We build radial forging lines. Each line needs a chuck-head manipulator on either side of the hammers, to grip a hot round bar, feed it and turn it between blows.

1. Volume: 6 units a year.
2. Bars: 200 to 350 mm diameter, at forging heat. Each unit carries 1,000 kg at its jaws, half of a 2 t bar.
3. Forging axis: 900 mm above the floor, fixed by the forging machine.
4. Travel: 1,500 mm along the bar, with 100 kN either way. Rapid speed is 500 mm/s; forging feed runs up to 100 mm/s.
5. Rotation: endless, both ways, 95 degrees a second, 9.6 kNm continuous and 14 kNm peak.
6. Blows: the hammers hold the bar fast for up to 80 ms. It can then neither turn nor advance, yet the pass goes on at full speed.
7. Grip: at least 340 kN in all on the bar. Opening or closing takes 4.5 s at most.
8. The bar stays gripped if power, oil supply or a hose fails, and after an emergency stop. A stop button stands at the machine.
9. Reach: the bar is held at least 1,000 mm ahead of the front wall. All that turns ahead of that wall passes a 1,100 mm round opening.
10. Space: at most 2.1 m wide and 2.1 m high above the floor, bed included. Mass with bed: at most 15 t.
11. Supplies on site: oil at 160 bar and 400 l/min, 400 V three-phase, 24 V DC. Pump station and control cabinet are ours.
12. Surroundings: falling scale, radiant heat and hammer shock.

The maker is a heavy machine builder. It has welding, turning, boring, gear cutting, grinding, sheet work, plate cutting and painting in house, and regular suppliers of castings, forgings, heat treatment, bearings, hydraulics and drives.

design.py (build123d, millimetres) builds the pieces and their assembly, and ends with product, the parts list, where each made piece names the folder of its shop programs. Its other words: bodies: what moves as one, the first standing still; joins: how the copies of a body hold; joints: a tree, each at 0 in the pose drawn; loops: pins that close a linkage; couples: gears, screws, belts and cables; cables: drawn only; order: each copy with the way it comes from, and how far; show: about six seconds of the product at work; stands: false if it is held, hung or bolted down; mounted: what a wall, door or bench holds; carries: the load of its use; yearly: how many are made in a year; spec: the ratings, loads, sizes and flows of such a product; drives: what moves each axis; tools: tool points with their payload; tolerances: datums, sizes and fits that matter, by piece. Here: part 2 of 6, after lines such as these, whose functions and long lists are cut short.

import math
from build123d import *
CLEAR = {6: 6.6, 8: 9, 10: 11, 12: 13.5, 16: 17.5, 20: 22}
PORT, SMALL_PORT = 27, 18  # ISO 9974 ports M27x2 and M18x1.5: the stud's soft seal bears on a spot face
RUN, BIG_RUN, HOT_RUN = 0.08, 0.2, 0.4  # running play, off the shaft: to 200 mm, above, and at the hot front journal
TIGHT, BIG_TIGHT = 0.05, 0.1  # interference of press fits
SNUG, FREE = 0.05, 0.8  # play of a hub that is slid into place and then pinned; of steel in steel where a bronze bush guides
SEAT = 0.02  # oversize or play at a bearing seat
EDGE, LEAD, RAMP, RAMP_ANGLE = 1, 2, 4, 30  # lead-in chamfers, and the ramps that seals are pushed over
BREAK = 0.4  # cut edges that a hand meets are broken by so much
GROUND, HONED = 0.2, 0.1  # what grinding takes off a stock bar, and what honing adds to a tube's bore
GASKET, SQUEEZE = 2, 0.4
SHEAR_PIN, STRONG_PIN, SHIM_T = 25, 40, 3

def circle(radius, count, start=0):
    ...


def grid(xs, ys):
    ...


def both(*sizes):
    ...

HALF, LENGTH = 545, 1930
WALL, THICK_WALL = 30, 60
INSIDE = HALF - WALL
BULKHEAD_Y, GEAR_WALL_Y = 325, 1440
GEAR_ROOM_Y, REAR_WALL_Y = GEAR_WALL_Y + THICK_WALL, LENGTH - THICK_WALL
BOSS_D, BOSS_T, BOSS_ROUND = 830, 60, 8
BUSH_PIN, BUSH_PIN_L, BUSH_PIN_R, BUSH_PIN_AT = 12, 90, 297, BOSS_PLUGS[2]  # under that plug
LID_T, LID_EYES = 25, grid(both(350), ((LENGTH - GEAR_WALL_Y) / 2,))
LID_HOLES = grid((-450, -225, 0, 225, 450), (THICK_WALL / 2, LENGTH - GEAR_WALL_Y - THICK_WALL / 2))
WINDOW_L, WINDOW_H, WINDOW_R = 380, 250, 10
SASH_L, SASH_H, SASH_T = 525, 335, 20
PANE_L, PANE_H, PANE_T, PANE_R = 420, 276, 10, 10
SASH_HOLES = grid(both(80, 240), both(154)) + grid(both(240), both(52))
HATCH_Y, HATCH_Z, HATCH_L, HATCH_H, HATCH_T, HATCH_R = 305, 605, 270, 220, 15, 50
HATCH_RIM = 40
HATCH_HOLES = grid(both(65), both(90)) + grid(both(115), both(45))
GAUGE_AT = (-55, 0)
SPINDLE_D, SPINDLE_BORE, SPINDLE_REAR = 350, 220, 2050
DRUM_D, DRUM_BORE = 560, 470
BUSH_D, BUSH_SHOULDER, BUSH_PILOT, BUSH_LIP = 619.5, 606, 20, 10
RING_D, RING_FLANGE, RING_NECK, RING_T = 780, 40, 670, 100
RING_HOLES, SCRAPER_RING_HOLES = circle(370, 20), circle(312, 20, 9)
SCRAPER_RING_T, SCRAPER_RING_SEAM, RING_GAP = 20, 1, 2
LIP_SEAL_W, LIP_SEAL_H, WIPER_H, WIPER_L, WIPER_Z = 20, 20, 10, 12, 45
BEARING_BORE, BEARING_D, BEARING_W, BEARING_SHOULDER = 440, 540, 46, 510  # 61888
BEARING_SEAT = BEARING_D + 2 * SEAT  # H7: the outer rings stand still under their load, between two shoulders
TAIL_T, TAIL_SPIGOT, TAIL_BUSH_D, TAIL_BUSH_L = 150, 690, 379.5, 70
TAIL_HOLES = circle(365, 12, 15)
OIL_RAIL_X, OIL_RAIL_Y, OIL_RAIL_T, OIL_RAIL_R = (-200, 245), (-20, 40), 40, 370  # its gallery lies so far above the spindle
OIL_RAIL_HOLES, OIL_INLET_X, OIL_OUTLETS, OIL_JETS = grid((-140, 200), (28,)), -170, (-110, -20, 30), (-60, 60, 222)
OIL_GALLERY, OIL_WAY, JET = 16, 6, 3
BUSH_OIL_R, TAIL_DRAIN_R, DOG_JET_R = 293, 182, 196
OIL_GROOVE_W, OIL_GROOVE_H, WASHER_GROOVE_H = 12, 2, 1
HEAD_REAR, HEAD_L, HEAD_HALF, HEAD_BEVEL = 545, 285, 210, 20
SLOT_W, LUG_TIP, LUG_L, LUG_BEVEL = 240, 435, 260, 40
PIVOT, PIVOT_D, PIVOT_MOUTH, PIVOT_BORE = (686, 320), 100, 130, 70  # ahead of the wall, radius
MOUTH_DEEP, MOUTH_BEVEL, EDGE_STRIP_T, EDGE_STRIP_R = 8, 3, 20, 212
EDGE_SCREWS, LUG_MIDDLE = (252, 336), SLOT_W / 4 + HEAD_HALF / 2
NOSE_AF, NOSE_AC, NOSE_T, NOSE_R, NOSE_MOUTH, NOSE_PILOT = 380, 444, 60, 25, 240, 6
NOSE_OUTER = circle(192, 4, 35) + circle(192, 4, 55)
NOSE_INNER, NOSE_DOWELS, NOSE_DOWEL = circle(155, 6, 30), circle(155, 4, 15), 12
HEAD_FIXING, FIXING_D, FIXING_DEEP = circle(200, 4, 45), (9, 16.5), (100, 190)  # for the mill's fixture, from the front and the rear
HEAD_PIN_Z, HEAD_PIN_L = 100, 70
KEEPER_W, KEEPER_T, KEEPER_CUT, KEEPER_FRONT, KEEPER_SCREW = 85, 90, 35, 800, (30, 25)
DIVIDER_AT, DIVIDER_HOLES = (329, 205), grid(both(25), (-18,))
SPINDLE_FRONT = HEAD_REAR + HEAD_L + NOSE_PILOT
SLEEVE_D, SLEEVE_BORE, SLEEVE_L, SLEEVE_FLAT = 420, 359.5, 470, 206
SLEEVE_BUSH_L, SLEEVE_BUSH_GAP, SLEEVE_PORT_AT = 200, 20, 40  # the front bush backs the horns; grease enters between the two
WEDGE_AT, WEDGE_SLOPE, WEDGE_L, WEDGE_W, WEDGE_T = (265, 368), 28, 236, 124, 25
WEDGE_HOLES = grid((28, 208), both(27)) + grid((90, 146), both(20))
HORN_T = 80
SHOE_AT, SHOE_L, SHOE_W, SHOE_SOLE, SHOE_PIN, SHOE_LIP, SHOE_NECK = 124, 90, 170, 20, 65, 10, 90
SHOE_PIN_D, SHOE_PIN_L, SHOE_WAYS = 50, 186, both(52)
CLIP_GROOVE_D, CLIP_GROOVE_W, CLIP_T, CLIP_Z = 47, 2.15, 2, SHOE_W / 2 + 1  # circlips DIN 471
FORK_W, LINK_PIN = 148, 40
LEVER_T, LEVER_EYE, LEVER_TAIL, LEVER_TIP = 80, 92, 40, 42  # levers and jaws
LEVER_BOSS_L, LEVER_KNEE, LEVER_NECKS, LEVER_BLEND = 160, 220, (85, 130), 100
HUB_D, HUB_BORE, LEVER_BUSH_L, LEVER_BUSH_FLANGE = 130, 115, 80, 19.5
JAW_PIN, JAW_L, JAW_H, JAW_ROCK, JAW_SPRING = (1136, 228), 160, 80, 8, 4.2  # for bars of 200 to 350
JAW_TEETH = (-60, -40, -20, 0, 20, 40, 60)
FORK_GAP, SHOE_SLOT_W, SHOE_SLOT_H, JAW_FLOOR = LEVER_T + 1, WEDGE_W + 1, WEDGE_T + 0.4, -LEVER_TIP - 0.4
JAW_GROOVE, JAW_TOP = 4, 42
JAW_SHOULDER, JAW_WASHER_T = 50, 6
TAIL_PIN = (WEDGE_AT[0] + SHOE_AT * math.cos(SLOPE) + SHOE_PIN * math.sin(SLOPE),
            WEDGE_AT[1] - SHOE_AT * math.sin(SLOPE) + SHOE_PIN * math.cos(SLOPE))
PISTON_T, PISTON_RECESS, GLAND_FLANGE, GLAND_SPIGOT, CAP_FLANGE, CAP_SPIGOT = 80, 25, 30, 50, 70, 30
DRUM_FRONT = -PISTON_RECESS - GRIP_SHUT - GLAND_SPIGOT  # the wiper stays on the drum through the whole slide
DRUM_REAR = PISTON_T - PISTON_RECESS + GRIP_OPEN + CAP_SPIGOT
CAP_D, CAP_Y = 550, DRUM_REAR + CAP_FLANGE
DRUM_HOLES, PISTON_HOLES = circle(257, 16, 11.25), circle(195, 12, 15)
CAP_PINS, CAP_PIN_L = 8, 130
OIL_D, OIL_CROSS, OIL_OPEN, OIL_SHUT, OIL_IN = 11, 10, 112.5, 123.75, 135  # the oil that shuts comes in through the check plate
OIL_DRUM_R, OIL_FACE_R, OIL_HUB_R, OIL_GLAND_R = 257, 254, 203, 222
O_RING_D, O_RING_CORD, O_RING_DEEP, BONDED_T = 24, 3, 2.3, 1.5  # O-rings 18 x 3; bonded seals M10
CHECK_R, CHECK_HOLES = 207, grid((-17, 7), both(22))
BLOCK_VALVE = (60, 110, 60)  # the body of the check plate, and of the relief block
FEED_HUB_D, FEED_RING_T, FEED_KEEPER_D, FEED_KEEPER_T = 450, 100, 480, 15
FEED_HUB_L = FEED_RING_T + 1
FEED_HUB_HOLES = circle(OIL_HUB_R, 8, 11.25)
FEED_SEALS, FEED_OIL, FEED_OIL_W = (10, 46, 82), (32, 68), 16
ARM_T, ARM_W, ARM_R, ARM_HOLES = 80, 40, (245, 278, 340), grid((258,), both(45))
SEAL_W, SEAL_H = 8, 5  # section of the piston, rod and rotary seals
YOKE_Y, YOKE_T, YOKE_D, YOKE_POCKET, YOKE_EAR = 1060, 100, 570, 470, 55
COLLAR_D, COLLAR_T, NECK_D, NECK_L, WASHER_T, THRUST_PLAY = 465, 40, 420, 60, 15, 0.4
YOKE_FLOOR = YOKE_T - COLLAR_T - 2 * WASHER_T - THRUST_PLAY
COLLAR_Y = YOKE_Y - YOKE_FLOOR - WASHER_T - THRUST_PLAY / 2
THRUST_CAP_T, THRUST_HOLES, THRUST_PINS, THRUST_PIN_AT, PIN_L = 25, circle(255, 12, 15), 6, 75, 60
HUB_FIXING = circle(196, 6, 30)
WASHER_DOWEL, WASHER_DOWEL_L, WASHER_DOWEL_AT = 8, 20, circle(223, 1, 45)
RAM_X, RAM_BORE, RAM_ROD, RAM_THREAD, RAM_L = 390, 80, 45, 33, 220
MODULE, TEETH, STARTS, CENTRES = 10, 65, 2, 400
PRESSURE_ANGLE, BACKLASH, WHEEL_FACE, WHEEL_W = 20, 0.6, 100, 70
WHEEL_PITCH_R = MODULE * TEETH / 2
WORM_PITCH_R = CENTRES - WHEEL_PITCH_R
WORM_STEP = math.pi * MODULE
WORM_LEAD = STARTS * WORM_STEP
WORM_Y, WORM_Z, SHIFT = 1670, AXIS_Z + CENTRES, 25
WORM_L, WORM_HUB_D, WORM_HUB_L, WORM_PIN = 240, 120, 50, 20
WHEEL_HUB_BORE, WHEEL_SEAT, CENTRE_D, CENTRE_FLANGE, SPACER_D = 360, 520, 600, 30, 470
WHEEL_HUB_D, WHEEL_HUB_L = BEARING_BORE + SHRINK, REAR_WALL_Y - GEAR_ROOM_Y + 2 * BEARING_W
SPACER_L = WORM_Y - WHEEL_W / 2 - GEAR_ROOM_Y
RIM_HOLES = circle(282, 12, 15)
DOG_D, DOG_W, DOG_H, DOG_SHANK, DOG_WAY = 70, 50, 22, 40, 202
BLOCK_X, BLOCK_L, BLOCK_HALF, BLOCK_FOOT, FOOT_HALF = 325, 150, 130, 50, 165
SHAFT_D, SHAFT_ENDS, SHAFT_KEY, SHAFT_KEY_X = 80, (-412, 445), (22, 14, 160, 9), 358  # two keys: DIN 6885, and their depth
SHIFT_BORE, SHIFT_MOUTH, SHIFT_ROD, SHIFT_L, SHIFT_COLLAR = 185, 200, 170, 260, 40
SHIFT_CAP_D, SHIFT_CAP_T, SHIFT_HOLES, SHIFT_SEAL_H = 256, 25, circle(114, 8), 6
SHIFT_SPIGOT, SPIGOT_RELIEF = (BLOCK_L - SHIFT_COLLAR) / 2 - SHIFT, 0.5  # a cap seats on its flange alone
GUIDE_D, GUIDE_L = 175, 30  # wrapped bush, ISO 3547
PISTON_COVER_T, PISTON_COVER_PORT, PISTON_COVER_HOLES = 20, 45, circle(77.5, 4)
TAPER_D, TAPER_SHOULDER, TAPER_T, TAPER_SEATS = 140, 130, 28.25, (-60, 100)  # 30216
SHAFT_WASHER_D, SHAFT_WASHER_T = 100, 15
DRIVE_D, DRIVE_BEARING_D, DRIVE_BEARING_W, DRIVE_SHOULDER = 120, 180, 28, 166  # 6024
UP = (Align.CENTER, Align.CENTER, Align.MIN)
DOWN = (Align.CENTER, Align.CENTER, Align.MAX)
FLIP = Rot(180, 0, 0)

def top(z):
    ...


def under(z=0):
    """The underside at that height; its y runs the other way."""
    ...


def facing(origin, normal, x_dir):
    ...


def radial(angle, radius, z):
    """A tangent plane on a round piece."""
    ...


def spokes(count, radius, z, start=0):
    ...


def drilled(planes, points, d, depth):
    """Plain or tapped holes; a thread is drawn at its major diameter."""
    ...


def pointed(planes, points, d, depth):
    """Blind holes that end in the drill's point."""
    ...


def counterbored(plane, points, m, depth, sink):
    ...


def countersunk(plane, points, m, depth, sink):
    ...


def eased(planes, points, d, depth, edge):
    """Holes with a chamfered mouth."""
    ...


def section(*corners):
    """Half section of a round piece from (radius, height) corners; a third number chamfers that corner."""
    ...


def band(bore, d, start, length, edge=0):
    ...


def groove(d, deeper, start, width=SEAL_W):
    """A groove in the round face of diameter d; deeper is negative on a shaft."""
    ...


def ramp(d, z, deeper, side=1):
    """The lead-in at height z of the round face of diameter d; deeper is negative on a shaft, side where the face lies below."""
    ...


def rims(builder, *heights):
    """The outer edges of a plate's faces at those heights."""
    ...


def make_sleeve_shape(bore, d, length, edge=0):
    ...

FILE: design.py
def make_window_frame():
    with BuildPart() as frame:
        with BuildSketch():
            RectangleRounded(SASH_L, SASH_H, WINDOW_R)
            RectangleRounded(WINDOW_L, WINDOW_H, WINDOW_R, mode=Mode.SUBTRACT)
        extrude(amount=SASH_T)
        chamfer(frame.edges().group_by(Axis.Z)[-1], BREAK)
        with BuildSketch():
            RectangleRounded(PANE_L + 0.6, PANE_H + 0.6, PANE_R)
        extrude(amount=PANE_T + GASKET - SQUEEZE, mode=Mode.SUBTRACT)
        counterbored(top(SASH_T), SASH_HOLES, 8, SASH_T, 9)
    return frame.part


def make_window_pane():
    with BuildPart() as pane:
        with BuildSketch():
            RectangleRounded(PANE_L, PANE_H, PANE_R)
        extrude(amount=PANE_T)
    return pane.part


def make_window_gasket():
    with BuildPart() as gasket:
        with BuildSketch():
            RectangleRounded(PANE_L, PANE_H, PANE_R)
            RectangleRounded(WINDOW_L, WINDOW_H, WINDOW_R, mode=Mode.SUBTRACT)
        extrude(amount=GASKET)
    return gasket.part


def make_small_cover():
    with BuildPart() as cover:
        with BuildSketch():
            RectangleRounded(HATCH_L, HATCH_H, HATCH_R)
        extrude(amount=HATCH_T)
        chamfer(rims(cover, HATCH_T), BREAK)
        drilled(top(HATCH_T), HATCH_HOLES, CLEAR[10], HATCH_T)
        drilled(top(HATCH_T), [GAUGE_AT], PORT, HATCH_T)
    return cover.part


def make_small_gasket():
    with BuildPart() as gasket:
        with BuildSketch():
            RectangleRounded(HATCH_L, HATCH_H, HATCH_R)
            RectangleRounded(HATCH_L - 2 * HATCH_RIM, HATCH_H - 2 * HATCH_RIM, 30, mode=Mode.SUBTRACT)
        extrude(amount=GASKET)
        drilled(top(GASKET), HATCH_HOLES, CLEAR[10], GASKET)
    return gasket.part


def make_hood_lid():
    with BuildPart() as lid:
        Box(2 * HALF, LENGTH - GEAR_WALL_Y, LID_T, align=(Align.CENTER, Align.MIN, Align.MIN))
        chamfer(rims(lid, 0, LID_T), BREAK)
        countersunk(top(LID_T), LID_HOLES, 12, LID_T, 0.5)
        drilled(top(LID_T), LID_EYES, 16, LID_T)  # for lifting eyes
    return lid.part


def make_lid_gasket():
    with BuildPart() as gasket:
        with BuildSketch():
            with Locations((0, (LENGTH - GEAR_WALL_Y) / 2)):
                Rectangle(2 * HALF, LENGTH - GEAR_WALL_Y)
                Rectangle(2 * INSIDE, REAR_WALL_Y - GEAR_ROOM_Y, mode=Mode.SUBTRACT)
        extrude(amount=GASKET)
        drilled(top(GASKET), LID_HOLES, CLEAR[12], GASKET)
    return gasket.part


# ================================================================ spindle bearings
FRONT_BUSH_L, PILOT_SEAL = THICK_WALL - BUSH_LIP + BOSS_T + BUSH_PILOT, 6


def make_front_bush():
    """Oil enters at the top; what reaches the seal runs back through the hole at the bottom."""
    with BuildPart() as bush:
        revolve(band(DRUM_D + HONED, BUSH_D + BIG_TIGHT, 0, FRONT_BUSH_L, EDGE), Axis.Z)
        groove(DRUM_D, OIL_GROOVE_H, (FRONT_BUSH_L - OIL_GROOVE_W) / 2, OIL_GROOVE_W)
        drilled(Plane.XY, [(0, BUSH_OIL_R)], 10, 20)
        drilled(Plane.XY, [(0, BUSH_OIL_R)], OIL_WAY, FRONT_BUSH_L / 2 + 6)
        drilled(radial(90, BUSH_D / 2, FRONT_BUSH_L / 2), [(0, 0)], JET, (BUSH_D - DRUM_D) / 2)
        drilled(Plane.XY, [(0, -BUSH_OIL_R)], OIL_D, FRONT_BUSH_L)
        drilled(radial(BUSH_PIN_AT, BUSH_D / 2, THICK_WALL - BUSH_LIP + BOSS_T / 2), [(0, 0)], BUSH_PIN, BUSH_D / 2 - BUSH_PIN_R + 3)
    return bush.part


def make_retaining_ring():
    seal, land = DRUM_D / 2 + LIP_SEAL_H, DRUM_D / 2 + RING_GAP
    pilot = (BUSH_D + BIG_RUN) / 2
    with BuildPart() as ring:
        revolve(section((pilot, 0, EDGE), (RING_D / 2, 0), (RING_D / 2, RING_FLANGE, BREAK), (RING_NECK / 2, RING_FLANGE), (RING_NECK / 2, RING_T, EDGE),
                        (land, RING_T, EDGE), (land, BUSH_PILOT + LIP_SEAL_W),
                        (seal, BUSH_PILOT + LIP_SEAL_W), (seal, BUSH_PILOT, EDGE), (pilot, BUSH_PILOT)), Axis.Z)
        groove(BUSH_D, SEAL_H, PILOT_SEAL)
        groove(DRUM_D, WIPER_H, WIPER_Z, WIPER_L)
        counterbored(top(RING_FLANGE), RING_HOLES, 12, RING_FLANGE, 15)
        drilled(top(RING_T), SCRAPER_RING_HOLES, 10, 24)
    return ring.part


def make_scraper_ring():
    """One half; the two come off without drawing the spindle."""
    with BuildPart() as ring:
        revolve(band(DRUM_D + 2 * RING_GAP, RING_NECK, 0, SCRAPER_RING_T), Axis.Z)
        split(bisect_by=Plane.XZ.offset(-SCRAPER_RING_SEAM / 2), keep=Keep.BOTTOM)
        chamfer(rims(ring, SCRAPER_RING_T), BREAK)
        counterbored(top(SCRAPER_RING_T), [(x, y) for x, y in SCRAPER_RING_HOLES if y > 0], 10, SCRAPER_RING_T, 11)
    return ring.part


TAIL_FLANGE = TAIL_T - THICK_WALL
TAIL_SEAL, TAIL_OIL = TAIL_FLANGE + 30, LIP_SEAL_W + TAIL_BUSH_L / 2


def make_rear_cover():
    """Holds the wheel's rear bearing, the spindle's rear bush and its seal"""
    seal, bush, lip = SPINDLE_D / 2 + LIP_SEAL_H, TAIL_BUSH_D / 2, TAIL_DRAIN_R + OIL_WAY / 2
    spigot, floor = (TAIL_SPIGOT - RUN) / 2, TAIL_T - BEARING_W
    with BuildPart() as cover:
        revolve(section((seal, 0, EDGE), (RING_D / 2, 0), (RING_D / 2, TAIL_FLANGE), (spigot, TAIL_FLANGE), (spigot, TAIL_T, EDGE),
                        (BEARING_SEAT / 2, TAIL_T, EDGE), (BEARING_SEAT / 2, floor), (BEARING_SHOULDER / 2, floor), (BEARING_SHOULDER / 2, floor - 5),
                        (lip, floor - 5), (lip, LIP_SEAL_W + TAIL_BUSH_L), (bush, LIP_SEAL_W + TAIL_BUSH_L), (bush, LIP_SEAL_W, EDGE), (seal, LIP_SEAL_W)), Axis.Z)
        groove(TAIL_SPIGOT, -SEAL_H, TAIL_SEAL)
        counterbored(under(), TAIL_HOLES, 16, TAIL_FLANGE, TAIL_FLANGE - 40)
        drilled(radial(90, RING_D / 2, TAIL_OIL), [(0, 0)], SMALL_PORT, 14)
        drilled(radial(90, RING_D / 2, TAIL_OIL), [(0, 0)], OIL_GALLERY, (RING_D - TAIL_BUSH_D) / 2 + 2)
        drilled(top(TAIL_FLANGE), [(0, OIL_RAIL_R)], O_RING_D, O_RING_DEEP)
        drilled(top(TAIL_FLANGE), [(0, OIL_RAIL_R)], OIL_WAY, TAIL_FLANGE - TAIL_OIL)
        drilled(top(floor - 5), [(0, DOG_JET_R)], JET, floor - 5 - TAIL_OIL)  # sprays into the dogs' ways
    return cover.part


def make_rear_bush():
    """Oiled and drained like the front bush."""
    with BuildPart() as bush:
        revolve(band(SPINDLE_D + HONED, TAIL_BUSH_D + BIG_TIGHT, 0, TAIL_BUSH_L, EDGE), Axis.Z)
        groove(SPINDLE_D, OIL_GROOVE_H, (TAIL_BUSH_L - OIL_GROOVE_W) / 2, OIL_GROOVE_W)
        drilled(radial(90, TAIL_BUSH_D / 2, TAIL_BUSH_L / 2), [(0, 0)], JET, (TAIL_BUSH_D - SPINDLE_D) / 2)
        drilled(Plane.XY, [(0, -TAIL_DRAIN_R)], OIL_WAY, TAIL_BUSH_L)
    return bush.part


OIL_RAIL_TOP = facing((0, OIL_RAIL_Y[1], OIL_RAIL_T / 2), (0, 1, 0), (1, 0, 0))
OIL_RAIL_ENDS = [facing((x, 0, OIL_RAIL_T / 2), (side, 0, 0), (0, 1, 0)) for x, side in zip(OIL_RAIL_X, (-1, 1))]


def make_oil_rail():
    """On the rear wall's inside: jets onto the worm and into the drive bush, three hoses on top, a way back to the rear bush"""
    (left, right), (low, high) = OIL_RAIL_X, OIL_RAIL_Y
    with BuildPart() as rail:
        with Locations((left, low)):
            Box(right - left, high - low, OIL_RAIL_T, align=Align.MIN)
        drilled(OIL_RAIL_ENDS, [(0, 0)], SMALL_PORT, 16)
        drilled(OIL_RAIL_ENDS[0], [(0, 0)], OIL_GALLERY, right - left)
        drilled(Plane.XY, [(OIL_INLET_X, 0)], OIL_D, OIL_RAIL_T / 2)
        drilled(Plane.XY, [(0, 0)], OIL_WAY, OIL_RAIL_T / 2)
        drilled(top(OIL_RAIL_T), grid(OIL_JETS, (0,)), JET / 2, OIL_RAIL_T / 2)
        drilled(OIL_RAIL_TOP, grid(OIL_OUTLETS, (0,)), 10, 20)
        drilled(OIL_RAIL_TOP, grid(OIL_OUTLETS, (0,)), JET, high)
        drilled(top(OIL_RAIL_T), OIL_RAIL_HOLES, CLEAR[8], OIL_RAIL_T)
    return rail.part


# ================================================================ spindle and head
def make_spindle():
    """z runs forward from the front wall's face; the seals come over its rear end and its chamfered cross holes."""
    r, bore = (SPINDLE_D - BIG_RUN) / 2, SPINDLE_BORE / 2
    with BuildPart() as spindle:
        revolve(section((bore, -SPINDLE_REAR), (r, -SPINDLE_REAR), (r, SPINDLE_FRONT, EDGE), (bore, SPINDLE_FRONT)), Axis.Z)
        ramp(2 * r, -SPINDLE_REAR, -RAMP)
        drilled(top(SPINDLE_FRONT), NOSE_INNER, 12, 34)
        drilled(top(SPINDLE_FRONT), NOSE_DOWELS, NOSE_DOWEL, 26)
        eased(spokes(CAP_PINS, r, CAP_FLANGE / 2 - CAP_Y) + spokes(THRUST_PINS, r, THRUST_PIN_AT - COLLAR_Y), [(0, 0)], SHEAR_PIN, 42, LEAD)
        strong = spokes(4, r, -WORM_Y) + spokes(4, r, HEAD_REAR + HEAD_PIN_Z)
        eased(strong, [(0, 0)], STRONG_PIN, DOG_SHANK, LEAD)
        pointed(strong, [(0, 0)], STRONG_PIN, DOG_SHANK + 4)
    return spindle.part


STATIONS = [Rot(0, 0, 90 * k) for k in range(4)]
LUG_SCREWS = grid(EDGE_SCREWS, both(LUG_MIDDLE))


def make_head():
    """z runs forward from its rear face; the four lever slots lie on x and y."""
    pivot = (PIVOT[1], PIVOT[0] - HEAD_REAR)
    with BuildPart() as lugs:
        with BuildSketch(Plane.XZ) as outline:
            with Locations((HEAD_HALF, 0)):
                Rectangle(LUG_TIP - HEAD_HALF, LUG_L, align=(Align.MIN, Align.MIN))
            chamfer(outline.vertices().sort_by_distance((LUG_TIP, 0))[0], LUG_BEVEL)
            chamfer(outline.vertices().sort_by_distance((LUG_TIP, LUG_L))[0], LUG_BEVEL - EDGE_STRIP_T)
        extrude(amount=HEAD_HALF, both=True)
        Box(2 * LUG_TIP, SLOT_W, LUG_L, align=UP, mode=Mode.SUBTRACT)
        drilled(Plane.XZ, [pivot], PIVOT_D, HEAD_HALF)
        mouths = [facing((pivot[0], side * HEAD_HALF, pivot[1]), (0, side, 0), (1, 0, 0)) for side in (-1, 1)]
        drilled(mouths, [(0, 0)], PIVOT_MOUTH, MOUTH_DEEP)
        with Locations(*mouths):
            Cone(PIVOT_MOUTH / 2, PIVOT_MOUTH / 2 + MOUTH_BEVEL, MOUTH_BEVEL, align=DOWN, mode=Mode.SUBTRACT)
        eased([mouth.offset(-MOUTH_DEEP) for mouth in mouths], [(0, 0)], PIVOT_D, MOUTH_DEEP, MOUTH_BEVEL)
        drilled(top(LUG_L), LUG_SCREWS, 16, 38)
        drilled(Plane.XZ.offset(-HEAD_HALF), [(HEAD_HALF + KEEPER_SCREW[0], KEEPER_FRONT - KEEPER_T - HEAD_REAR + KEEPER_SCREW[1])], 12, 26)
        drilled(Plane((*DIVIDER_AT, 0)), DIVIDER_HOLES, 6, 18)
    with BuildPart() as head:
        Box(2 * HEAD_HALF, 2 * HEAD_HALF, HEAD_L, align=UP)
        chamfer(head.edges().group_by(Axis.Z)[-1], HEAD_BEVEL)
        with Locations(*STATIONS):
            add(lugs.part)
        cheeks = [face for face in head.faces() if round(face.center().dot(face.normal_at())) in (HEAD_HALF, -SLOT_W / 2)]
        chamfer([edge for face in cheeks for edge in face.outer_wire().edges() if edge.center().Z < BREAK or max(map(abs, edge.center())) > LUG_TIP - LUG_BEVEL], BREAK)
        eased([under()], [(0, 0)], SPINDLE_D - BIG_RUN + SNUG, HEAD_L, EDGE)  # the nose plate stops it, and it is turned until its pins enter
        drilled(top(HEAD_L), NOSE_OUTER, 12, 30)
        drilled(spokes(4, HEAD_HALF, HEAD_PIN_Z), [(0, 0)], STRONG_PIN, HEAD_PIN_L)  # these pins carry the wedges' thrust
        drilled(top(HEAD_L), HEAD_FIXING, FIXING_D[0], FIXING_DEEP[0])
        pointed([under()], HEAD_FIXING, FIXING_D[1], FIXING_DEEP[1])
    return head.part


def make_nose_plate():
    with BuildPart() as plate:
        with BuildSketch() as outline:
            Rectangle(NOSE_AF, NOSE_AF)
            Rectangle(NOSE_AC, NOSE_AC, rotation=45, mode=Mode.INTERSECT)
            fillet(outline.vertices(), NOSE_R)
        extrude(amount=NOSE_T)
        chamfer(rims(plate, NOSE_T), BREAK)
        revolve(section((0, 0), (SPINDLE_D / 2 + EDGE, 0), (SPINDLE_D / 2, EDGE), (SPINDLE_D / 2, NOSE_PILOT), (SPINDLE_BORE / 2, NOSE_PILOT),
                        (SPINDLE_BORE / 2, NOSE_T - 15), (NOSE_MOUTH / 2, NOSE_T - 15), (NOSE_MOUTH / 2, NOSE_T - 2), (NOSE_MOUTH / 2 + 2, NOSE_T), (0, NOSE_T)),
                Axis.Z, mode=Mode.SUBTRACT)
        counterbored(top(NOSE_T), NOSE_OUTER + NOSE_INNER, 12, NOSE_T, 20)
        drilled(top(NOSE_T), NOSE_DOWELS, NOSE_DOWEL, NOSE_T)
    return plate.part


def make_lug_strip():
    tip = LUG_TIP - LUG_BEVEL
    with BuildPart() as strip:
        with BuildSketch(Plane.XZ):
            Polygon((EDGE_STRIP_R, 0), (tip + EDGE_STRIP_T, 0), (tip, EDGE_STRIP_T), (EDGE_STRIP_R, EDGE_STRIP_T), align=None)
        extrude(amount=(HEAD_HALF - SLOT_W / 2) / 2, both=True)
        countersunk(top(EDGE_STRIP_T), grid(EDGE_SCREWS, (0,)), 16, EDGE_STRIP_T, 1)
    return strip.part


def make_pin_keeper():
    """Lies in the corner between two lugs and covers an end of both their pins."""
    with BuildPart() as keeper:
        with BuildSketch() as outline:
            Rectangle(KEEPER_W, KEEPER_W, align=(Align.MIN, Align.MIN))
            chamfer(outline.vertices().sort_by_distance((KEEPER_W, KEEPER_W))[0], KEEPER_CUT)
            chamfer(outline.vertices().sort_by_distance((0, 0))[0], 5)
        extrude(amount=KEEPER_T)
        drilled(top(KEEPER_T), [(KEEPER_W / 2, KEEPER_W / 2)], 16, 28)
        counterbored(facing((KEEPER_SCREW[0], KEEPER_W, KEEPER_SCREW[1]), (0, 1, 0), (1, 0, 0)), [(0, 0)], 12, KEEPER_W, 25)
    return keeper.part


# ================================================================ clamp cylinder and oil feed
def oil_at(radius, angle):
    return circle(radius, 1, angle)


GLAND_O_RING, CAP_O_RINGS = oil_at(OIL_FACE_R, OIL_OPEN), oil_at(OIL_HUB_R, OIL_SHUT) + oil_at(OIL_HUB_R, OIL_OPEN)


def make_drum():
    """The spindle's front journal, and the barrel of the clamp cylinder."""
    length = DRUM_REAR - DRUM_FRONT
    with BuildPart() as drum:
        revolve(band(DRUM_BORE + HONED, DRUM_D - HOT_RUN, 0, length), Axis.Z)
        ramp(DRUM_D - HOT_RUN, 0, -RAMP)
        ramp(DRUM_BORE + HONED, 0, RAMP)
        ramp(DRUM_BORE + HONED, length, RAMP, -1)
        drilled([top(length), Plane.XY], DRUM_HOLES, 16, 40)
        drilled(top(length), oil_at(OIL_DRUM_R, OIL_OPEN), OIL_D, length)
    return drum.part


GLAND_T = GLAND_SPIGOT + GLAND_FLANGE
GLAND_SEALS, GLAND_WIPER = (12, 26), GLAND_T - SEAL_W - 3
CAP_SEAL, PISTON_SEAL, SPIGOT_SEAL = CAP_FLANGE + 12, (PISTON_T - SEAL_W) / 2, PISTON_T - PISTON_RECESS + 10


def make_gland():
    bore, spigot, rim, oil = (SLEEVE_D + FREE) / 2, (DRUM_BORE - RUN) / 2, (DRUM_D - HOT_RUN) / 2, GLAND_SPIGOT + GLAND_FLANGE / 2
    with BuildPart() as gland:
        revolve(section((bore, 0, EDGE), (spigot, 0, EDGE), (spigot, GLAND_SPIGOT), (rim, GLAND_SPIGOT), (rim, GLAND_T, EDGE), (bore, GLAND_T, EDGE)), Axis.Z)
        groove(SLEEVE_D, SEAL_H, GLAND_SEALS[0])
        groove(SLEEVE_D, SEAL_H, GLAND_WIPER)
        groove(DRUM_BORE, -SEAL_H, GLAND_SEALS[1])
        counterbored(top(GLAND_T), DRUM_HOLES, 16, GLAND_FLANGE, 18)
        drilled(radial(OIL_OPEN, rim, oil), [(0, 0)], SMALL_PORT, 16)
        drilled(radial(OIL_OPEN, rim, oil), [(0, 0)], 8, rim - OIL_GLAND_R)
        drilled(top(GLAND_SPIGOT), GLAND_O_RING, O_RING_D, O_RING_DEEP)
        drilled(top(GLAND_SPIGOT), GLAND_O_RING, 9, GLAND_FLANGE / 2)
        drilled(Plane.XY, oil_at(OIL_GLAND_R, OIL_OPEN), 9, oil + 5)
    return gland.part


def make_drum_cap():
    spigot, length, oil = (DRUM_BORE - RUN) / 2, CAP_FLANGE + CAP_SPIGOT, CAP_FLANGE / 2
    with BuildPart() as cap:
        revolve(section((SPINDLE_D / 2, 0, EDGE), (CAP_D / 2, 0, EDGE), (CAP_D / 2, CAP_FLANGE), (spigot, CAP_FLANGE), (spigot, length, EDGE), (SPINDLE_D / 2, length, EDGE)), Axis.Z)
        groove(SPINDLE_D, SEAL_H, CAP_SEAL)
        groove(DRUM_BORE, -SEAL_H, CAP_SEAL)
        counterbored(under(), DRUM_HOLES, 16, CAP_FLANGE, 28)
        drilled(spokes(CAP_PINS, CAP_D / 2, oil), [(0, 0)], SHEAR_PIN, (CAP_D - SPINDLE_D) / 2 + 5)
        drilled(Plane.XY, FEED_HUB_HOLES, 12, 32)
        drilled(Plane.XY, oil_at(OIL_HUB_R, OIL_SHUT), OIL_D, length)
        drilled(radial(OIL_OPEN, CAP_D / 2, oil), [(0, 0)], SMALL_PORT, 16)
        drilled(radial(OIL_OPEN, CAP_D / 2, oil), [(0, 0)], OIL_D, CAP_D / 2 - OIL_HUB_R + 7)
        drilled(Plane.XY, oil_at(OIL_HUB_R, OIL_OPEN), 9, oil)
        drilled(top(CAP_FLANGE), GLAND_O_RING, 9, oil)
        drilled(top(CAP_FLANGE), GLAND_O_RING, O_RING_D, O_RING_DEEP)
        drilled(Plane.XY, CAP_O_RINGS, O_RING_D, O_RING_DEEP)
    return cap.part


def make_piston():
    """The sleeve is centred and sealed in its recess, and carries it clear of drum and spindle."""
    bore, rim, recess, floor = (SPINDLE_D + FREE) / 2, (DRUM_BORE - FREE) / 2, SLEEVE_D / 2, PISTON_T - PISTON_RECESS
    with BuildPart() as piston:
        revolve(section((bore, 0, EDGE), (rim, 0, EDGE), (rim, PISTON_T, EDGE), (recess, PISTON_T, EDGE), (recess, floor), (bore, floor)), Axis.Z)
        groove(SLEEVE_D, SEAL_H, SPIGOT_SEAL)
        groove(SPINDLE_D, SEAL_H, PISTON_SEAL)
        groove(DRUM_BORE, -SEAL_H, PISTON_SEAL)
        counterbored(under(), PISTON_HOLES, 10, PISTON_T, 20)
    return piston.part


CHECK_FACE = Plane(Rot(0, 0, OIL_SHUT) * Pos(CHECK_R, 0) * FLIP)


def make_feed_hub():
    """The check plate sits on its rear face, between the feed ring and the piston; the oil that opens is its pilot."""
    r, bore = (FEED_HUB_D - BIG_RUN) / 2, (SPINDLE_D + HONED) / 2
    with BuildPart() as hub:
        revolve(section((bore, 0), (r, 0), (r, FEED_HUB_L), (bore, FEED_HUB_L, EDGE)), Axis.Z)
        ramp(2 * r, 0, -RAMP)
        drilled(top(FEED_HUB_L), FEED_HUB_HOLES, CLEAR[12], FEED_HUB_L)
        drilled(top(FEED_HUB_L), CAP_O_RINGS, OIL_D, FEED_HUB_L)
        drilled(Plane.XY, oil_at(OIL_HUB_R, OIL_IN), OIL_D, FEED_OIL[0] + 8)
        eased([radial(angle, r, z + 0.5) for angle, z in zip((OIL_IN, OIL_OPEN), FEED_OIL)], [(0, 0)], OIL_CROSS, r - OIL_HUB_R, EDGE)
        drilled(CHECK_FACE, CHECK_HOLES, 6, 16)
    return hub.part


FEED_PORTS, FEED_FLAT = (60, 75), CAP_D / 2 - 2  # a milled flat is the sealing face of each port


def make_feed_ring():
    with BuildPart() as ring:
        revolve(band(FEED_HUB_D, CAP_D, 0, FEED_RING_T, EDGE), Axis.Z)
        for z in FEED_SEALS:
            groove(FEED_HUB_D, SEAL_H, z)
        for angle, z in zip(FEED_PORTS, FEED_OIL):
            groove(FEED_HUB_D, SEAL_H, z - FEED_OIL_W / 2, FEED_OIL_W)
            with Locations(radial(angle, FEED_FLAT, z)):
                Box(2 * FEED_RING_T, FEED_RING_T, 10, align=UP, mode=Mode.SUBTRACT)
            drilled(radial(angle, FEED_FLAT, z), [(0, 0)], SMALL_PORT, 20)
            drilled(radial(angle, CAP_D / 2, z), [(0, 0)], OIL_D, (CAP_D - FEED_HUB_D) / 2)
        drilled(top(FEED_RING_T), ARM_HOLES + [(-x, y) for x, y in ARM_HOLES], 12, FEED_RING_T)
    return ring.part


def make_feed_keeper():
    with BuildPart() as ring:
        revolve(band(SPINDLE_D + 2, FEED_KEEPER_D, 0, FEED_KEEPER_T), Axis.Z)
        with Locations(CHECK_FACE):
            Box(2 * BLOCK_VALVE[0], BLOCK_VALVE[1] + 4, 2 * FEED_KEEPER_T, mode=Mode.SUBTRACT)
        drilled(top(FEED_KEEPER_T), FEED_HUB_HOLES, CLEAR[12], FEED_KEEPER_T)
    return ring.part


def make_torque_arm():
    with BuildPart() as arm:
        with BuildSketch():
            with Locations((ARM_R[0], 0)):
                Rectangle(ARM_R[1] - ARM_R[0], 3 * ARM_W, align=(Align.MIN, Align.CENTER))
                Rectangle(ARM_R[2] - ARM_R[0], ARM_W, align=(Align.MIN, Align.CENTER))
        extrude(amount=ARM_T)
        drilled(top(ARM_T), ARM_HOLES, CLEAR[12], ARM_T)
    return arm.part


# ================================================================ sleeve, wedges, levers and jaws
WEDGE = Pos(*WEDGE_AT) * Rot(0, 0, -WEDGE_SLOPE) * Rot(-90, 0, 0)  # the wedge's sliding face, in a station's plane
WEDGE_ENDS = [(WEDGE * Pos(s, 0, -WEDGE_T)).position for s in (0, WEDGE_L)]
FLAT_START = round(WEDGE_ENDS[0].X - 10)
SLEEVE_PORTS = spokes(4, SLEEVE_D / 2, SLEEVE_L - SLEEVE_BUSH_L - SLEEVE_BUSH_GAP / 2, SLEEVE_PORT_AT)

def make_sleeve():
    """The clamp cylinder's rod, hard-chromed."""
    bore, r = SLEEVE_BORE / 2, (SLEEVE_D - BIG_RUN) / 2
    with BuildPart() as sleeve:
        revolve(section((bore, 0, EDGE), (r, 0), (r, SLEEVE_L), (bore, SLEEVE_L, EDGE)), Axis.Z)
        ramp(2 * r, 0, -RAMP)
        with Locations(*spokes(4, SLEEVE_FLAT, FLAT_START)):
            Box(SLEEVE_L, 2 * HORN_T, 20, align=(Align.MIN, Align.CENTER, Align.MIN), mode=Mode.SUBTRACT)
        drilled(Plane.XY, PISTON_HOLES, 10, 30)
        drilled(SLEEVE_PORTS, [(0, 0)], 8, 18)
        drilled(SLEEVE_PORTS, [(0, 0)], OIL_WAY, r - bore + 1)
    return sleeve.part


def make_sleeve_bush():
    return make_sleeve_shape(SPINDLE_D + HONED, SLEEVE_BORE + BIG_TIGHT, SLEEVE_BUSH_L, EDGE)


def make_horn():
    """Like the lever: x runs forward from the front wall, y outward from the axis."""
    rear, nose = WEDGE_ENDS
    with BuildPart() as horn:
        with BuildSketch():
            Polygon((rear.X, SLEEVE_FLAT), (nose.X, SLEEVE_FLAT), (nose.X, nose.Y), (rear.X, rear.Y), align=None)
        extrude(amount=HORN_T / 2, both=True)
        drilled(Plane(WEDGE).offset(-WEDGE_T), WEDGE_HOLES, 10, 22)
    return horn.part


def make_wedge_plate():
    with BuildPart() as plate:
        Box(WEDGE_L, WEDGE_W, WEDGE_T, align=(Align.MIN, Align.CENTER, Align.MAX))
        counterbored(Plane.XY, WEDGE_HOLES, 10, WEDGE_T, 14)
    return plate.part


SHOE_PORTS = [facing((0, side * SHOE_W / 2, SHOE_SOLE / 2), (0, side, 0), (1, 0, 0)) for side in (-1, 1)]


def make_shoe():
    """Slides on the wedge plate at z = 0 and hooks under it; a way across its sole greases the plate and both pin bores"""
    low = -SHOE_SLOT_H - SHOE_LIP
    with BuildPart() as shoe:
        with BuildSketch(Plane.XZ) as outline:
            with Locations((0, low)):
                Rectangle(SHOE_L, SHOE_PIN + SHOE_L / 2 - low, align=(Align.CENTER, Align.MIN))
            fillet(outline.vertices().group_by(Axis.Y)[-1], SHOE_L / 2 - 5)
        extrude(amount=SHOE_W / 2, both=True)
        with Locations((0, 0, SHOE_SOLE)):
            Box(SHOE_L, FORK_GAP, 2 * SHOE_PIN, align=UP, mode=Mode.SUBTRACT)
        Box(SHOE_L, SHOE_SLOT_W, SHOE_SLOT_H, align=DOWN, mode=Mode.SUBTRACT)
        Box(SHOE_L, SHOE_NECK, 2 * WEDGE_T, align=DOWN, mode=Mode.SUBTRACT)
        drilled(Plane.XZ, [(0, SHOE_PIN)], SHOE_PIN_D + TIGHT + RUN, SHOE_W)
        drilled(SHOE_PORTS, [(0, 0)], 8, 18)
        drilled(SHOE_PORTS[0], [(0, 0)], OIL_WAY, SHOE_W)
        drilled(top(low), grid((0,), SHOE_WAYS), 5, SHOE_PIN - low)
        drilled(Plane.XY, [(0, 0)], 5, SHOE_SOLE / 2)
    return shoe.part


HUB_L = SLOT_W - 1 - 2 * LEVER_BUSH_FLANGE
LEVER_PORT = facing((PIVOT[0] - 40, PIVOT[1] + LEVER_EYE + 9, 0), (0, 1, 0), (1, 0, 0))  # grease for its bushes


def lever_side():
    """Its tip has two flats, on which the jaw's rocking ends."""
    (px, py), (tx, ty), (jx, jy) = PIVOT, TAIL_PIN, JAW_PIN
    apex = jy - LEVER_TIP / math.cos(math.radians(JAW_ROCK))
    rise, knee = 40 * math.tan(math.radians(JAW_ROCK)), px + LEVER_KNEE
    corners = [(tx - 37, ty - 30, LEVER_TAIL), (px - 20, py - LEVER_EYE, 150), (knee, py - LEVER_EYE, LEVER_BLEND), (jx - 40, apex + rise, 0), (jx, apex, 0),
               (jx + 40, apex + rise, 0), (jx + 40, jy + 30, 35), (knee, py + 25, 300), (px, py + LEVER_EYE + 10, 200), (tx - 50, ty + 45, 25)]
    with BuildSketch() as outline:
        Polygon(*[corner[:2] for corner in corners], align=None)
        for x, y, radius in (corner for corner in corners if corner[2]):
            fillet(outline.vertices().sort_by_distance((x, y))[0], radius)
    return outline.sketch


def lever_plan():
    """The boss fills the head's slot, and tapers to a neck at each pin."""
    necks = TAIL_PIN[0] + LEVER_NECKS[0], JAW_PIN[0] - LEVER_NECKS[1]
    half = [*grid((TAIL_PIN[0] - 60, necks[0]), (LEVER_T / 2,)), *[(PIVOT[0] + x, HUB_L / 2) for x in both(LEVER_BOSS_L / 2)], *grid((necks[1], JAW_PIN[0] + 60), (LEVER_T / 2,))]
    with BuildSketch(Plane.XZ) as plan:
        Polygon(*[(x, -z) for x, z in half], *half[::-1], align=None)
        fillet([v for v in plan.vertices() if min(abs(v.X - x) for x in necks) < 0.01], LEVER_BLEND)
    return plan.sketch


def make_lever():
    """One piece, from forged and tempered plate"""
    with BuildPart() as lever:
        extrude(lever_side(), HUB_L / 2, both=True)
        extrude(lever_plan(), 2 * PIVOT[1], both=True, mode=Mode.INTERSECT)
        eased([facing((*PIVOT, side * HUB_L / 2), (0, 0, side), (1, 0, 0)) for side in (-1, 1)], [(0, 0)], HUB_BORE, HUB_L, EDGE)
        drilled(Plane.XY, [TAIL_PIN], SHOE_PIN_D, LEVER_T)
        drilled(Plane.XY, [JAW_PIN], LINK_PIN + RUN, LEVER_T)
        drilled(LEVER_PORT, [(0, 0)], 8, 20)
        drilled(LEVER_PORT, [(0, 0)], OIL_WAY, LEVER_EYE)
    return lever.part


def make_lever_bush():
    r = (HUB_BORE + TIGHT) / 2
    with BuildPart() as bush:
        revolve(section((PIVOT_D / 2, -LEVER_BUSH_L, EDGE), (r, -LEVER_BUSH_L, EDGE), (r, 0), (HUB_D / 2 - 2, 0), (HUB_D / 2 - 2, LEVER_BUSH_FLANGE, EDGE),
                        (PIVOT_D / 2, LEVER_BUSH_FLANGE, EDGE)), Axis.Z)
    return bush.part


def make_main_pin():
    return make_sleeve_shape(PIVOT_BORE, PIVOT_D - RUN, 2 * HEAD_HALF - 1, EDGE)


def make_shoe_pin():
    """Pressed into the lever; the shoe turns on it between two circlips."""
    r, end = (SHOE_PIN_D + TIGHT) / 2, SHOE_PIN_L / 2
    with BuildPart() as pin:
        revolve(section((0, -end), (r, -end, EDGE), (r, end, EDGE), (0, end)), Axis.Z)
        for z in (CLIP_Z, -CLIP_Z - CLIP_GROOVE_W):
            groove(CLIP_GROOVE_D, LEAD, z, CLIP_GROOVE_W)
    return pin.part


JAW_STEP = FORK_W / 2 + JAW_SPRING


def make_jaw_pin():
    """Goes in by hand. Its screw draws the washer down onto its end, and the spring then pulls its shoulder against the lever."""
    r, shoulder = (LINK_PIN - TIGHT) / 2, (JAW_SHOULDER - TIGHT) / 2
    with BuildPart() as pin:
        revolve(section((0, -FORK_W / 2), (shoulder, -FORK_W / 2, EDGE), (shoulder, -LEVER_T / 2), (r, -LEVER_T / 2), (r, JAW_STEP, EDGE), (0, JAW_STEP)), Axis.Z)
        drilled(top(JAW_STEP), [(0, 0)], 20, 32)
    return pin.part


def make_jaw():
    """About its pin, y outward."""
    floor = JAW_FLOOR
    with BuildPart() as jaw:
        with BuildSketch() as outline:
            Polygon((-JAW_L / 2, -JAW_H), (JAW_L / 2, -JAW_H), (JAW_L / 2, floor), (25, JAW_TOP), (-25, JAW_TOP), (-JAW_L / 2, floor), align=None)
            fillet(outline.vertices().group_by(Axis.Y)[-1], 35)
        extrude(amount=FORK_W / 2, both=True)
        with Locations((0, floor, LEVER_T / 2)):
            Box(JAW_L, 2 * JAW_H, FORK_GAP, align=(Align.CENTER, Align.MIN, Align.MAX), mode=Mode.SUBTRACT)
        with BuildSketch():
            with Locations(*grid(JAW_TEETH, (-JAW_H,))):
                RegularPolygon(JAW_GROOVE, 4)
        extrude(amount=FORK_W / 2, both=True, mode=Mode.SUBTRACT)
        drilled(Plane.XY, [(0, 0)], LINK_PIN, FORK_W)
        drilled(top(-FORK_W / 2), [(0, 0)], JAW_SHOULDER, FORK_W / 2)
    return jaw.part


# ================================================================ spindle slide
def make_thrust_hub():
    neck, length = (NECK_D - BIG_RUN) / 2, COLLAR_T + NECK_L
    with BuildPart() as hub:
        revolve(section((SPINDLE_D / 2, 0, EDGE), (COLLAR_D / 2, 0, EDGE), (COLLAR_D / 2, COLLAR_T), (neck, COLLAR_T), (neck, length, EDGE), (SPINDLE_D / 2, length, EDGE)), Axis.Z)
        drilled(spokes(THRUST_PINS, neck, THRUST_PIN_AT), [(0, 0)], SHEAR_PIN, (NECK_D - SPINDLE_D) / 2 + 5)
        drilled(top(length), HUB_FIXING, 9, length)  # for the mill's fixture
    return hub.part


def make_thrust_washer():
    """Oil crosses both its faces in four grooves; a dowel keeps it from turning."""
    with BuildPart() as washer:
        revolve(band(NECK_D + HONED, YOKE_POCKET - BIG_RUN, 0, WASHER_T, EDGE), Axis.Z)
        with Locations((0, 0, 0), (0, 0, WASHER_T)), Locations(*STATIONS[:2]):
            Box(YOKE_POCKET, OIL_GROOVE_W, 2 * WASHER_GROOVE_H, mode=Mode.SUBTRACT)
        drilled(top(WASHER_T), WASHER_DOWEL_AT, WASHER_DOWEL + 0.2, WASHER_T)
    return washer.part


YOKE_PORT = radial(120, YOKE_D / 2, YOKE_T - WASHER_T - COLLAR_T / 2)


def make_thrust_yoke():
    with BuildPart() as yoke:
        with BuildSketch() as outline:
            Circle(YOKE_D / 2)
            SlotCenterToCenter(2 * RAM_X, 2 * YOKE_EAR)
            fillet([v for v in outline.vertices() if abs(v.Y) > 1 and abs(v.X) < YOKE_D / 2], 100)
        extrude(amount=YOKE_T)
        revolve(section((0, 0), (NECK_D / 2, 0), (NECK_D / 2, YOKE_FLOOR), (YOKE_POCKET / 2, YOKE_FLOOR), (YOKE_POCKET / 2, YOKE_T - EDGE),
                        (YOKE_POCKET / 2 + EDGE, YOKE_T), (0, YOKE_T)), Axis.Z, mode=Mode.SUBTRACT)
        drilled(top(YOKE_T), THRUST_HOLES, 12, YOKE_T)
        drilled(top(YOKE_FLOOR), WASHER_DOWEL_AT, WASHER_DOWEL, YOKE_FLOOR)
        drilled(YOKE_PORT, [(0, 0)], 10, 20)
        drilled(YOKE_PORT, [(0, 0)], OIL_WAY, (YOKE_D - COLLAR_D) / 2)
        drilled(top(YOKE_T), grid(both(RAM_X), (0,)), RAM_THREAD + 1, YOKE_T)
    return yoke.part


def make_thrust_cap():
    with BuildPart() as cap:
        revolve(band(NECK_D + 2, CAP_D, 0, THRUST_CAP_T), Axis.Z)
        drilled(top(THRUST_CAP_T), THRUST_HOLES, CLEAR[12], THRUST_CAP_T)
        drilled(top(THRUST_CAP_T), WASHER_DOWEL_AT, WASHER_DOWEL, THRUST_CAP_T)
    return cap.part


# ================================================================ worm drive
WHEEL_PIN_Z = REAR_WALL_Y + BEARING_W - WORM_Y


def make_drive_dog():
    r = (STRONG_PIN + TIGHT) / 2
    with BuildPart() as dog:
        revolve(section((0, -DOG_SHANK), (r, -DOG_SHANK, EDGE), (r, 0), (DOG_D / 2, 0), (DOG_D / 2, DOG_H, EDGE), (0, DOG_H)), Axis.Z)
        Box(DOG_D, DOG_W - BIG_RUN, 2 * (DOG_SHANK + DOG_H), mode=Mode.INTERSECT)
    return dog.part


def make_wheel_hub():
    with BuildPart() as hub:
        revolve(band(WHEEL_HUB_BORE, WHEEL_HUB_D, 0, WHEEL_HUB_L, EDGE), Axis.Z)
        with Locations(*STATIONS):
            Box(DOG_WAY, DOG_W, WHEEL_HUB_L, align=(Align.MIN, Align.CENTER, Align.MIN), mode=Mode.SUBTRACT)
        drilled(spokes(4, WHEEL_HUB_D / 2, WHEEL_PIN_Z, 45), [(0, 0)], SHEAR_PIN, 28)
    return hub.part


def make_wheel_centre():
    bore, seat, length = (WHEEL_HUB_D + SNUG) / 2, (WHEEL_SEAT - RUN) / 2, CENTRE_FLANGE + WHEEL_W
    with BuildPart() as centre:
        revolve(section((bore, 0), (CENTRE_D / 2, 0), (CENTRE_D / 2, CENTRE_FLANGE), (seat, CENTRE_FLANGE), (seat, length, EDGE), (bore, length, EDGE)), Axis.Z)
        drilled(top(CENTRE_FLANGE), RIM_HOLES, CLEAR[16], CENTRE_FLANGE)
        drilled(spokes(4, seat, CENTRE_FLANGE + WHEEL_W / 2, 45), [(0, 0)], SHEAR_PIN, (WHEEL_SEAT - BEARING_BORE) / 2 + 5)
    return centre.part


WORM_ROOT_R, WORM_TIP_R, FLANK_SLOPE = WORM_PITCH_R - 1.2 * MODULE, WORM_PITCH_R + MODULE, math.tan(math.radians(PRESSURE_ANGLE))


def flank(z, reach, side):
    """The point of the wheel's flank that the worm's thread touches, z beside the middle plane and so far from the worm's axis."""
    r, screw = math.hypot(z, reach), WORM_LEAD / (2 * math.pi)
    along = side * (WORM_STEP / 4 + BACKLASH / 2 - (r - WORM_PITCH_R) * FLANK_SLOPE) + screw * math.atan2(z, reach)
    contact = (reach - WORM_PITCH_R) / (side * FLANK_SLOPE * reach / r + screw * z / r**2)
    return Vector(CENTRES - reach, contact).rotate(Axis.Z, math.degrees((along - contact) / WHEEL_PITCH_R))


def make_wheel_rim():
    """The throated wheel of the worm set, about its middle plane; a tooth gap lies on the x axis."""
    half, bore, recess, outside = WHEEL_FACE / 2, WHEEL_SEAT / 2, CENTRE_D / 2 + 2, WHEEL_PITCH_R + 1.5 * MODULE
    with BuildPart() as gap:
        for z in (k * (half + 1) / 3 for k in range(-3, 4)):
            root, tip = math.sqrt((WORM_TIP_R + 0.4 * MODULE) ** 2 - z**2), CENTRES - outside + 1
            with BuildSketch(top(z)):
                with BuildLine():
                    left, right = (ThreePointArc(*[flank(z, reach, side) for reach in (root, (root + tip) / 2, tip)], mode=Mode.PRIVATE) for side in (-1, 1))
                    add([left, right])
                    Line(left @ 0, right @ 0)
                    Line(left @ 1, right @ 1)
                make_face()
        loft()
    with BuildPart() as rim:
        revolve(section((bore, -WHEEL_W / 2, EDGE), (recess, -WHEEL_W / 2), (recess, -half), (outside, -half), (outside, half), (recess, half), (recess, WHEEL_W / 2),
                        (bore, WHEEL_W / 2)), Axis.Z)
        Torus(CENTRES, WORM_PITCH_R - MODULE, mode=Mode.SUBTRACT)
        with PolarLocations(0, TEETH):
            add(gap.part, mode=Mode.SUBTRACT)
        drilled(Plane.XY, RIM_HOLES, 16, WHEEL_W)
    return rim.part


def make_wheel_spacer():
    """Ground to measure, it centres the wheel under the worm, and is the shoulder of a bearing's inner ring."""
    return make_sleeve_shape(WHEEL_HUB_D + HONED, SPACER_D - GROUND, SPACER_L)


WORM_PIN_X = (WORM_L + WORM_HUB_L) / 2


def make_worm():
    """The bored worm of the set: two starts, right-handed; a groove crosses the x axis at z = 0."""
    root, mouth = (WORM_STEP / 4 + (r - WORM_PITCH_R) * FLANK_SLOPE for r in (WORM_ROOT_R, WORM_TIP_R + 1))
    gap = section((WORM_ROOT_R, -root), (WORM_TIP_R + 1, -mouth), (WORM_TIP_R + 1, mouth), (WORM_ROOT_R, root))
    turn = sweep(gap, Helix(WORM_LEAD, WORM_LEAD, WORM_PITCH_R), is_frenet=True)
    bore, end, hub = (SHAFT_D + SEAT) / 2, WORM_L / 2, WORM_L / 2 + WORM_HUB_L
    with BuildPart() as worm:
        revolve(section((bore, -end, EDGE), (WORM_TIP_R, -end), (WORM_TIP_R, end), (WORM_HUB_D / 2, end), (WORM_HUB_D / 2, hub, EDGE), (bore, hub, EDGE)), Axis.Z)
        for k in range(-int(end / WORM_STEP) - 1 - STARTS, int(end / WORM_STEP) + 2):
            add(Pos(0, 0, k * WORM_STEP) * turn, mode=Mode.SUBTRACT)
        drilled(facing((0, 0, WORM_PIN_X), (0, 1, 0), (1, 0, 0)), [(0, 0)], WORM_PIN, WORM_HUB_D)
    return worm.part


def keyway(plane, key):
    width, height, length, depth = key
    with BuildSketch(plane) as slot:
        SlotOverall(length - SEAT, width - SEAT)  # P9
    extrude(slot.sketch, -depth, mode=Mode.SUBTRACT)


def make_worm_shaft():
    """Ground shafting at its full size, so the play is in the bores."""
    left, right = SHAFT_ENDS
    with BuildPart() as shaft:
        revolve(section((0, left), (SHAFT_D / 2, left, EDGE), (SHAFT_D / 2, right, EDGE), (0, right)), Axis.Z)
        for plane in spokes(2, SHAFT_D / 2, SHAFT_KEY_X):
            keyway(plane, SHAFT_KEY)
        drilled(facing((0, 0, WORM_PIN_X), (0, 1, 0), (1, 0, 0)), [(0, 0)], WORM_PIN, SHAFT_D)
        drilled(top(left), [(0, 0)], 20, 54)
    return shaft.part


WORM_SPACER_X = TAPER_SEATS[1] - BLOCK_X + TAPER_T


def make_worm_spacer():
    return make_sleeve_shape(SHAFT_D + 0.5, SHAFT_WASHER_D, -WORM_L / 2 - WORM_SPACER_X, EDGE)


def make_cone_spacer():
    """Ground to measure, it leaves the taper bearings 0.05 of end play."""
    return make_sleeve_shape(SHAFT_D + HONED, SHAFT_D + 10, TAPER_SEATS[1] - TAPER_SEATS[0] + 2 * (CONE_T - CONE_B))


DRIVE_SPACER_L = BLOCK_L - 2 * DRIVE_BEARING_W


def make_drive_spacer():
    return make_sleeve_shape(DRIVE_D + HONED, DRIVE_D + 10, DRIVE_SPACER_L)


def make_shaft_washer():
    with BuildPart() as washer:
        revolve(section((0, 0), (SHAFT_WASHER_D / 2, 0, EDGE), (SHAFT_WASHER_D / 2, SHAFT_WASHER_T, EDGE), (0, SHAFT_WASHER_T)), Axis.Z)
        Hole(CLEAR[20] / 2)
    return washer.part


def make_shift_piston():
    """Hard-chromed; it runs in the bronze bushes of both caps."""
    rod, collar, end, face = (SHIFT_ROD - RUN) / 2, (SHIFT_BORE - HOT_RUN) / 2, SHIFT_L / 2, SHIFT_COLLAR / 2
    seat, lip = TAPER_D / 2 - SEAT, TAPER_SHOULDER / 2
    with BuildPart() as piston:
        revolve(section((seat, -end, EDGE), (rod, -end, EDGE), (rod, -face), (collar, -face, EDGE), (collar, face, EDGE), (rod, face), (rod, end, EDGE), (seat, end, EDGE),
                        (seat, TAPER_SEATS[1]), (lip, TAPER_SEATS[1]), (lip, TAPER_SEATS[0]), (seat, TAPER_SEATS[0])), Axis.Z)
        groove(SHIFT_BORE, -SHIFT_SEAL_H, -SEAL_W / 2)
        drilled(top(-end), PISTON_COVER_HOLES, 6, 16)
    return piston.part


COVER_PORT = radial(PISTON_COVER_PORT, SHIFT_ROD / 2, PISTON_COVER_T / 2)


def make_piston_cover():
    """Shuts the shift piston's outer end, so that the oil fed to it passes both taper bearings."""
    with BuildPart() as cover:
        Cylinder(SHIFT_ROD / 2, PISTON_COVER_T, align=UP)
        drilled(top(PISTON_COVER_T), PISTON_COVER_HOLES, CLEAR[6], PISTON_COVER_T)
        drilled(COVER_PORT, [(0, 0)], 10, 18)
        drilled(COVER_PORT, [(0, 0)], OIL_WAY, 32)
        drilled(top(PISTON_COVER_T), oil_at(SHIFT_ROD / 2 - 26, PISTON_COVER_PORT), JET, PISTON_COVER_T / 2)
    return cover.part


SHIFT_SEALS, GUIDE_END = (10, -12), EDGE + GUIDE_L - SHIFT_SPIGOT


def make_shift_cap():
    spigot, bore = (SHIFT_MOUTH - RUN) / 2, (SHIFT_ROD + HOT_RUN) / 2
    with BuildPart() as cap:
        revolve(section((GUIDE_D / 2, -SHIFT_SPIGOT, EDGE), (spigot, -SHIFT_SPIGOT, EDGE), (spigot, 0), (SHIFT_CAP_D / 2, 0), (SHIFT_CAP_D / 2, SHIFT_CAP_T, EDGE),
                        (bore, SHIFT_CAP_T, EDGE), (bore, GUIDE_END), (GUIDE_D / 2, GUIDE_END)), Axis.Z)
        groove(SHIFT_ROD, SEAL_H, SHIFT_SEALS[0])
        groove(SHIFT_MOUTH, -SEAL_H, SHIFT_SEALS[1])
        drilled(top(SHIFT_CAP_T), SHIFT_HOLES, CLEAR[12], SHIFT_CAP_T)
    return cap.part


BLOCK_TOP = facing((0, BLOCK_HALF, 0), (0, 1, 0), (0, 0, 1))
BLOCK_FEET = facing((0, BLOCK_FOOT - BLOCK_HALF, 0), (0, 1, 0), (0, 0, 1))
SHIFT_PORTS, RELIEF_PORTS = (grid(both(BLOCK_L / 2 - SHIFT_SPIGOT - 3), (y,)) for y in both(45))
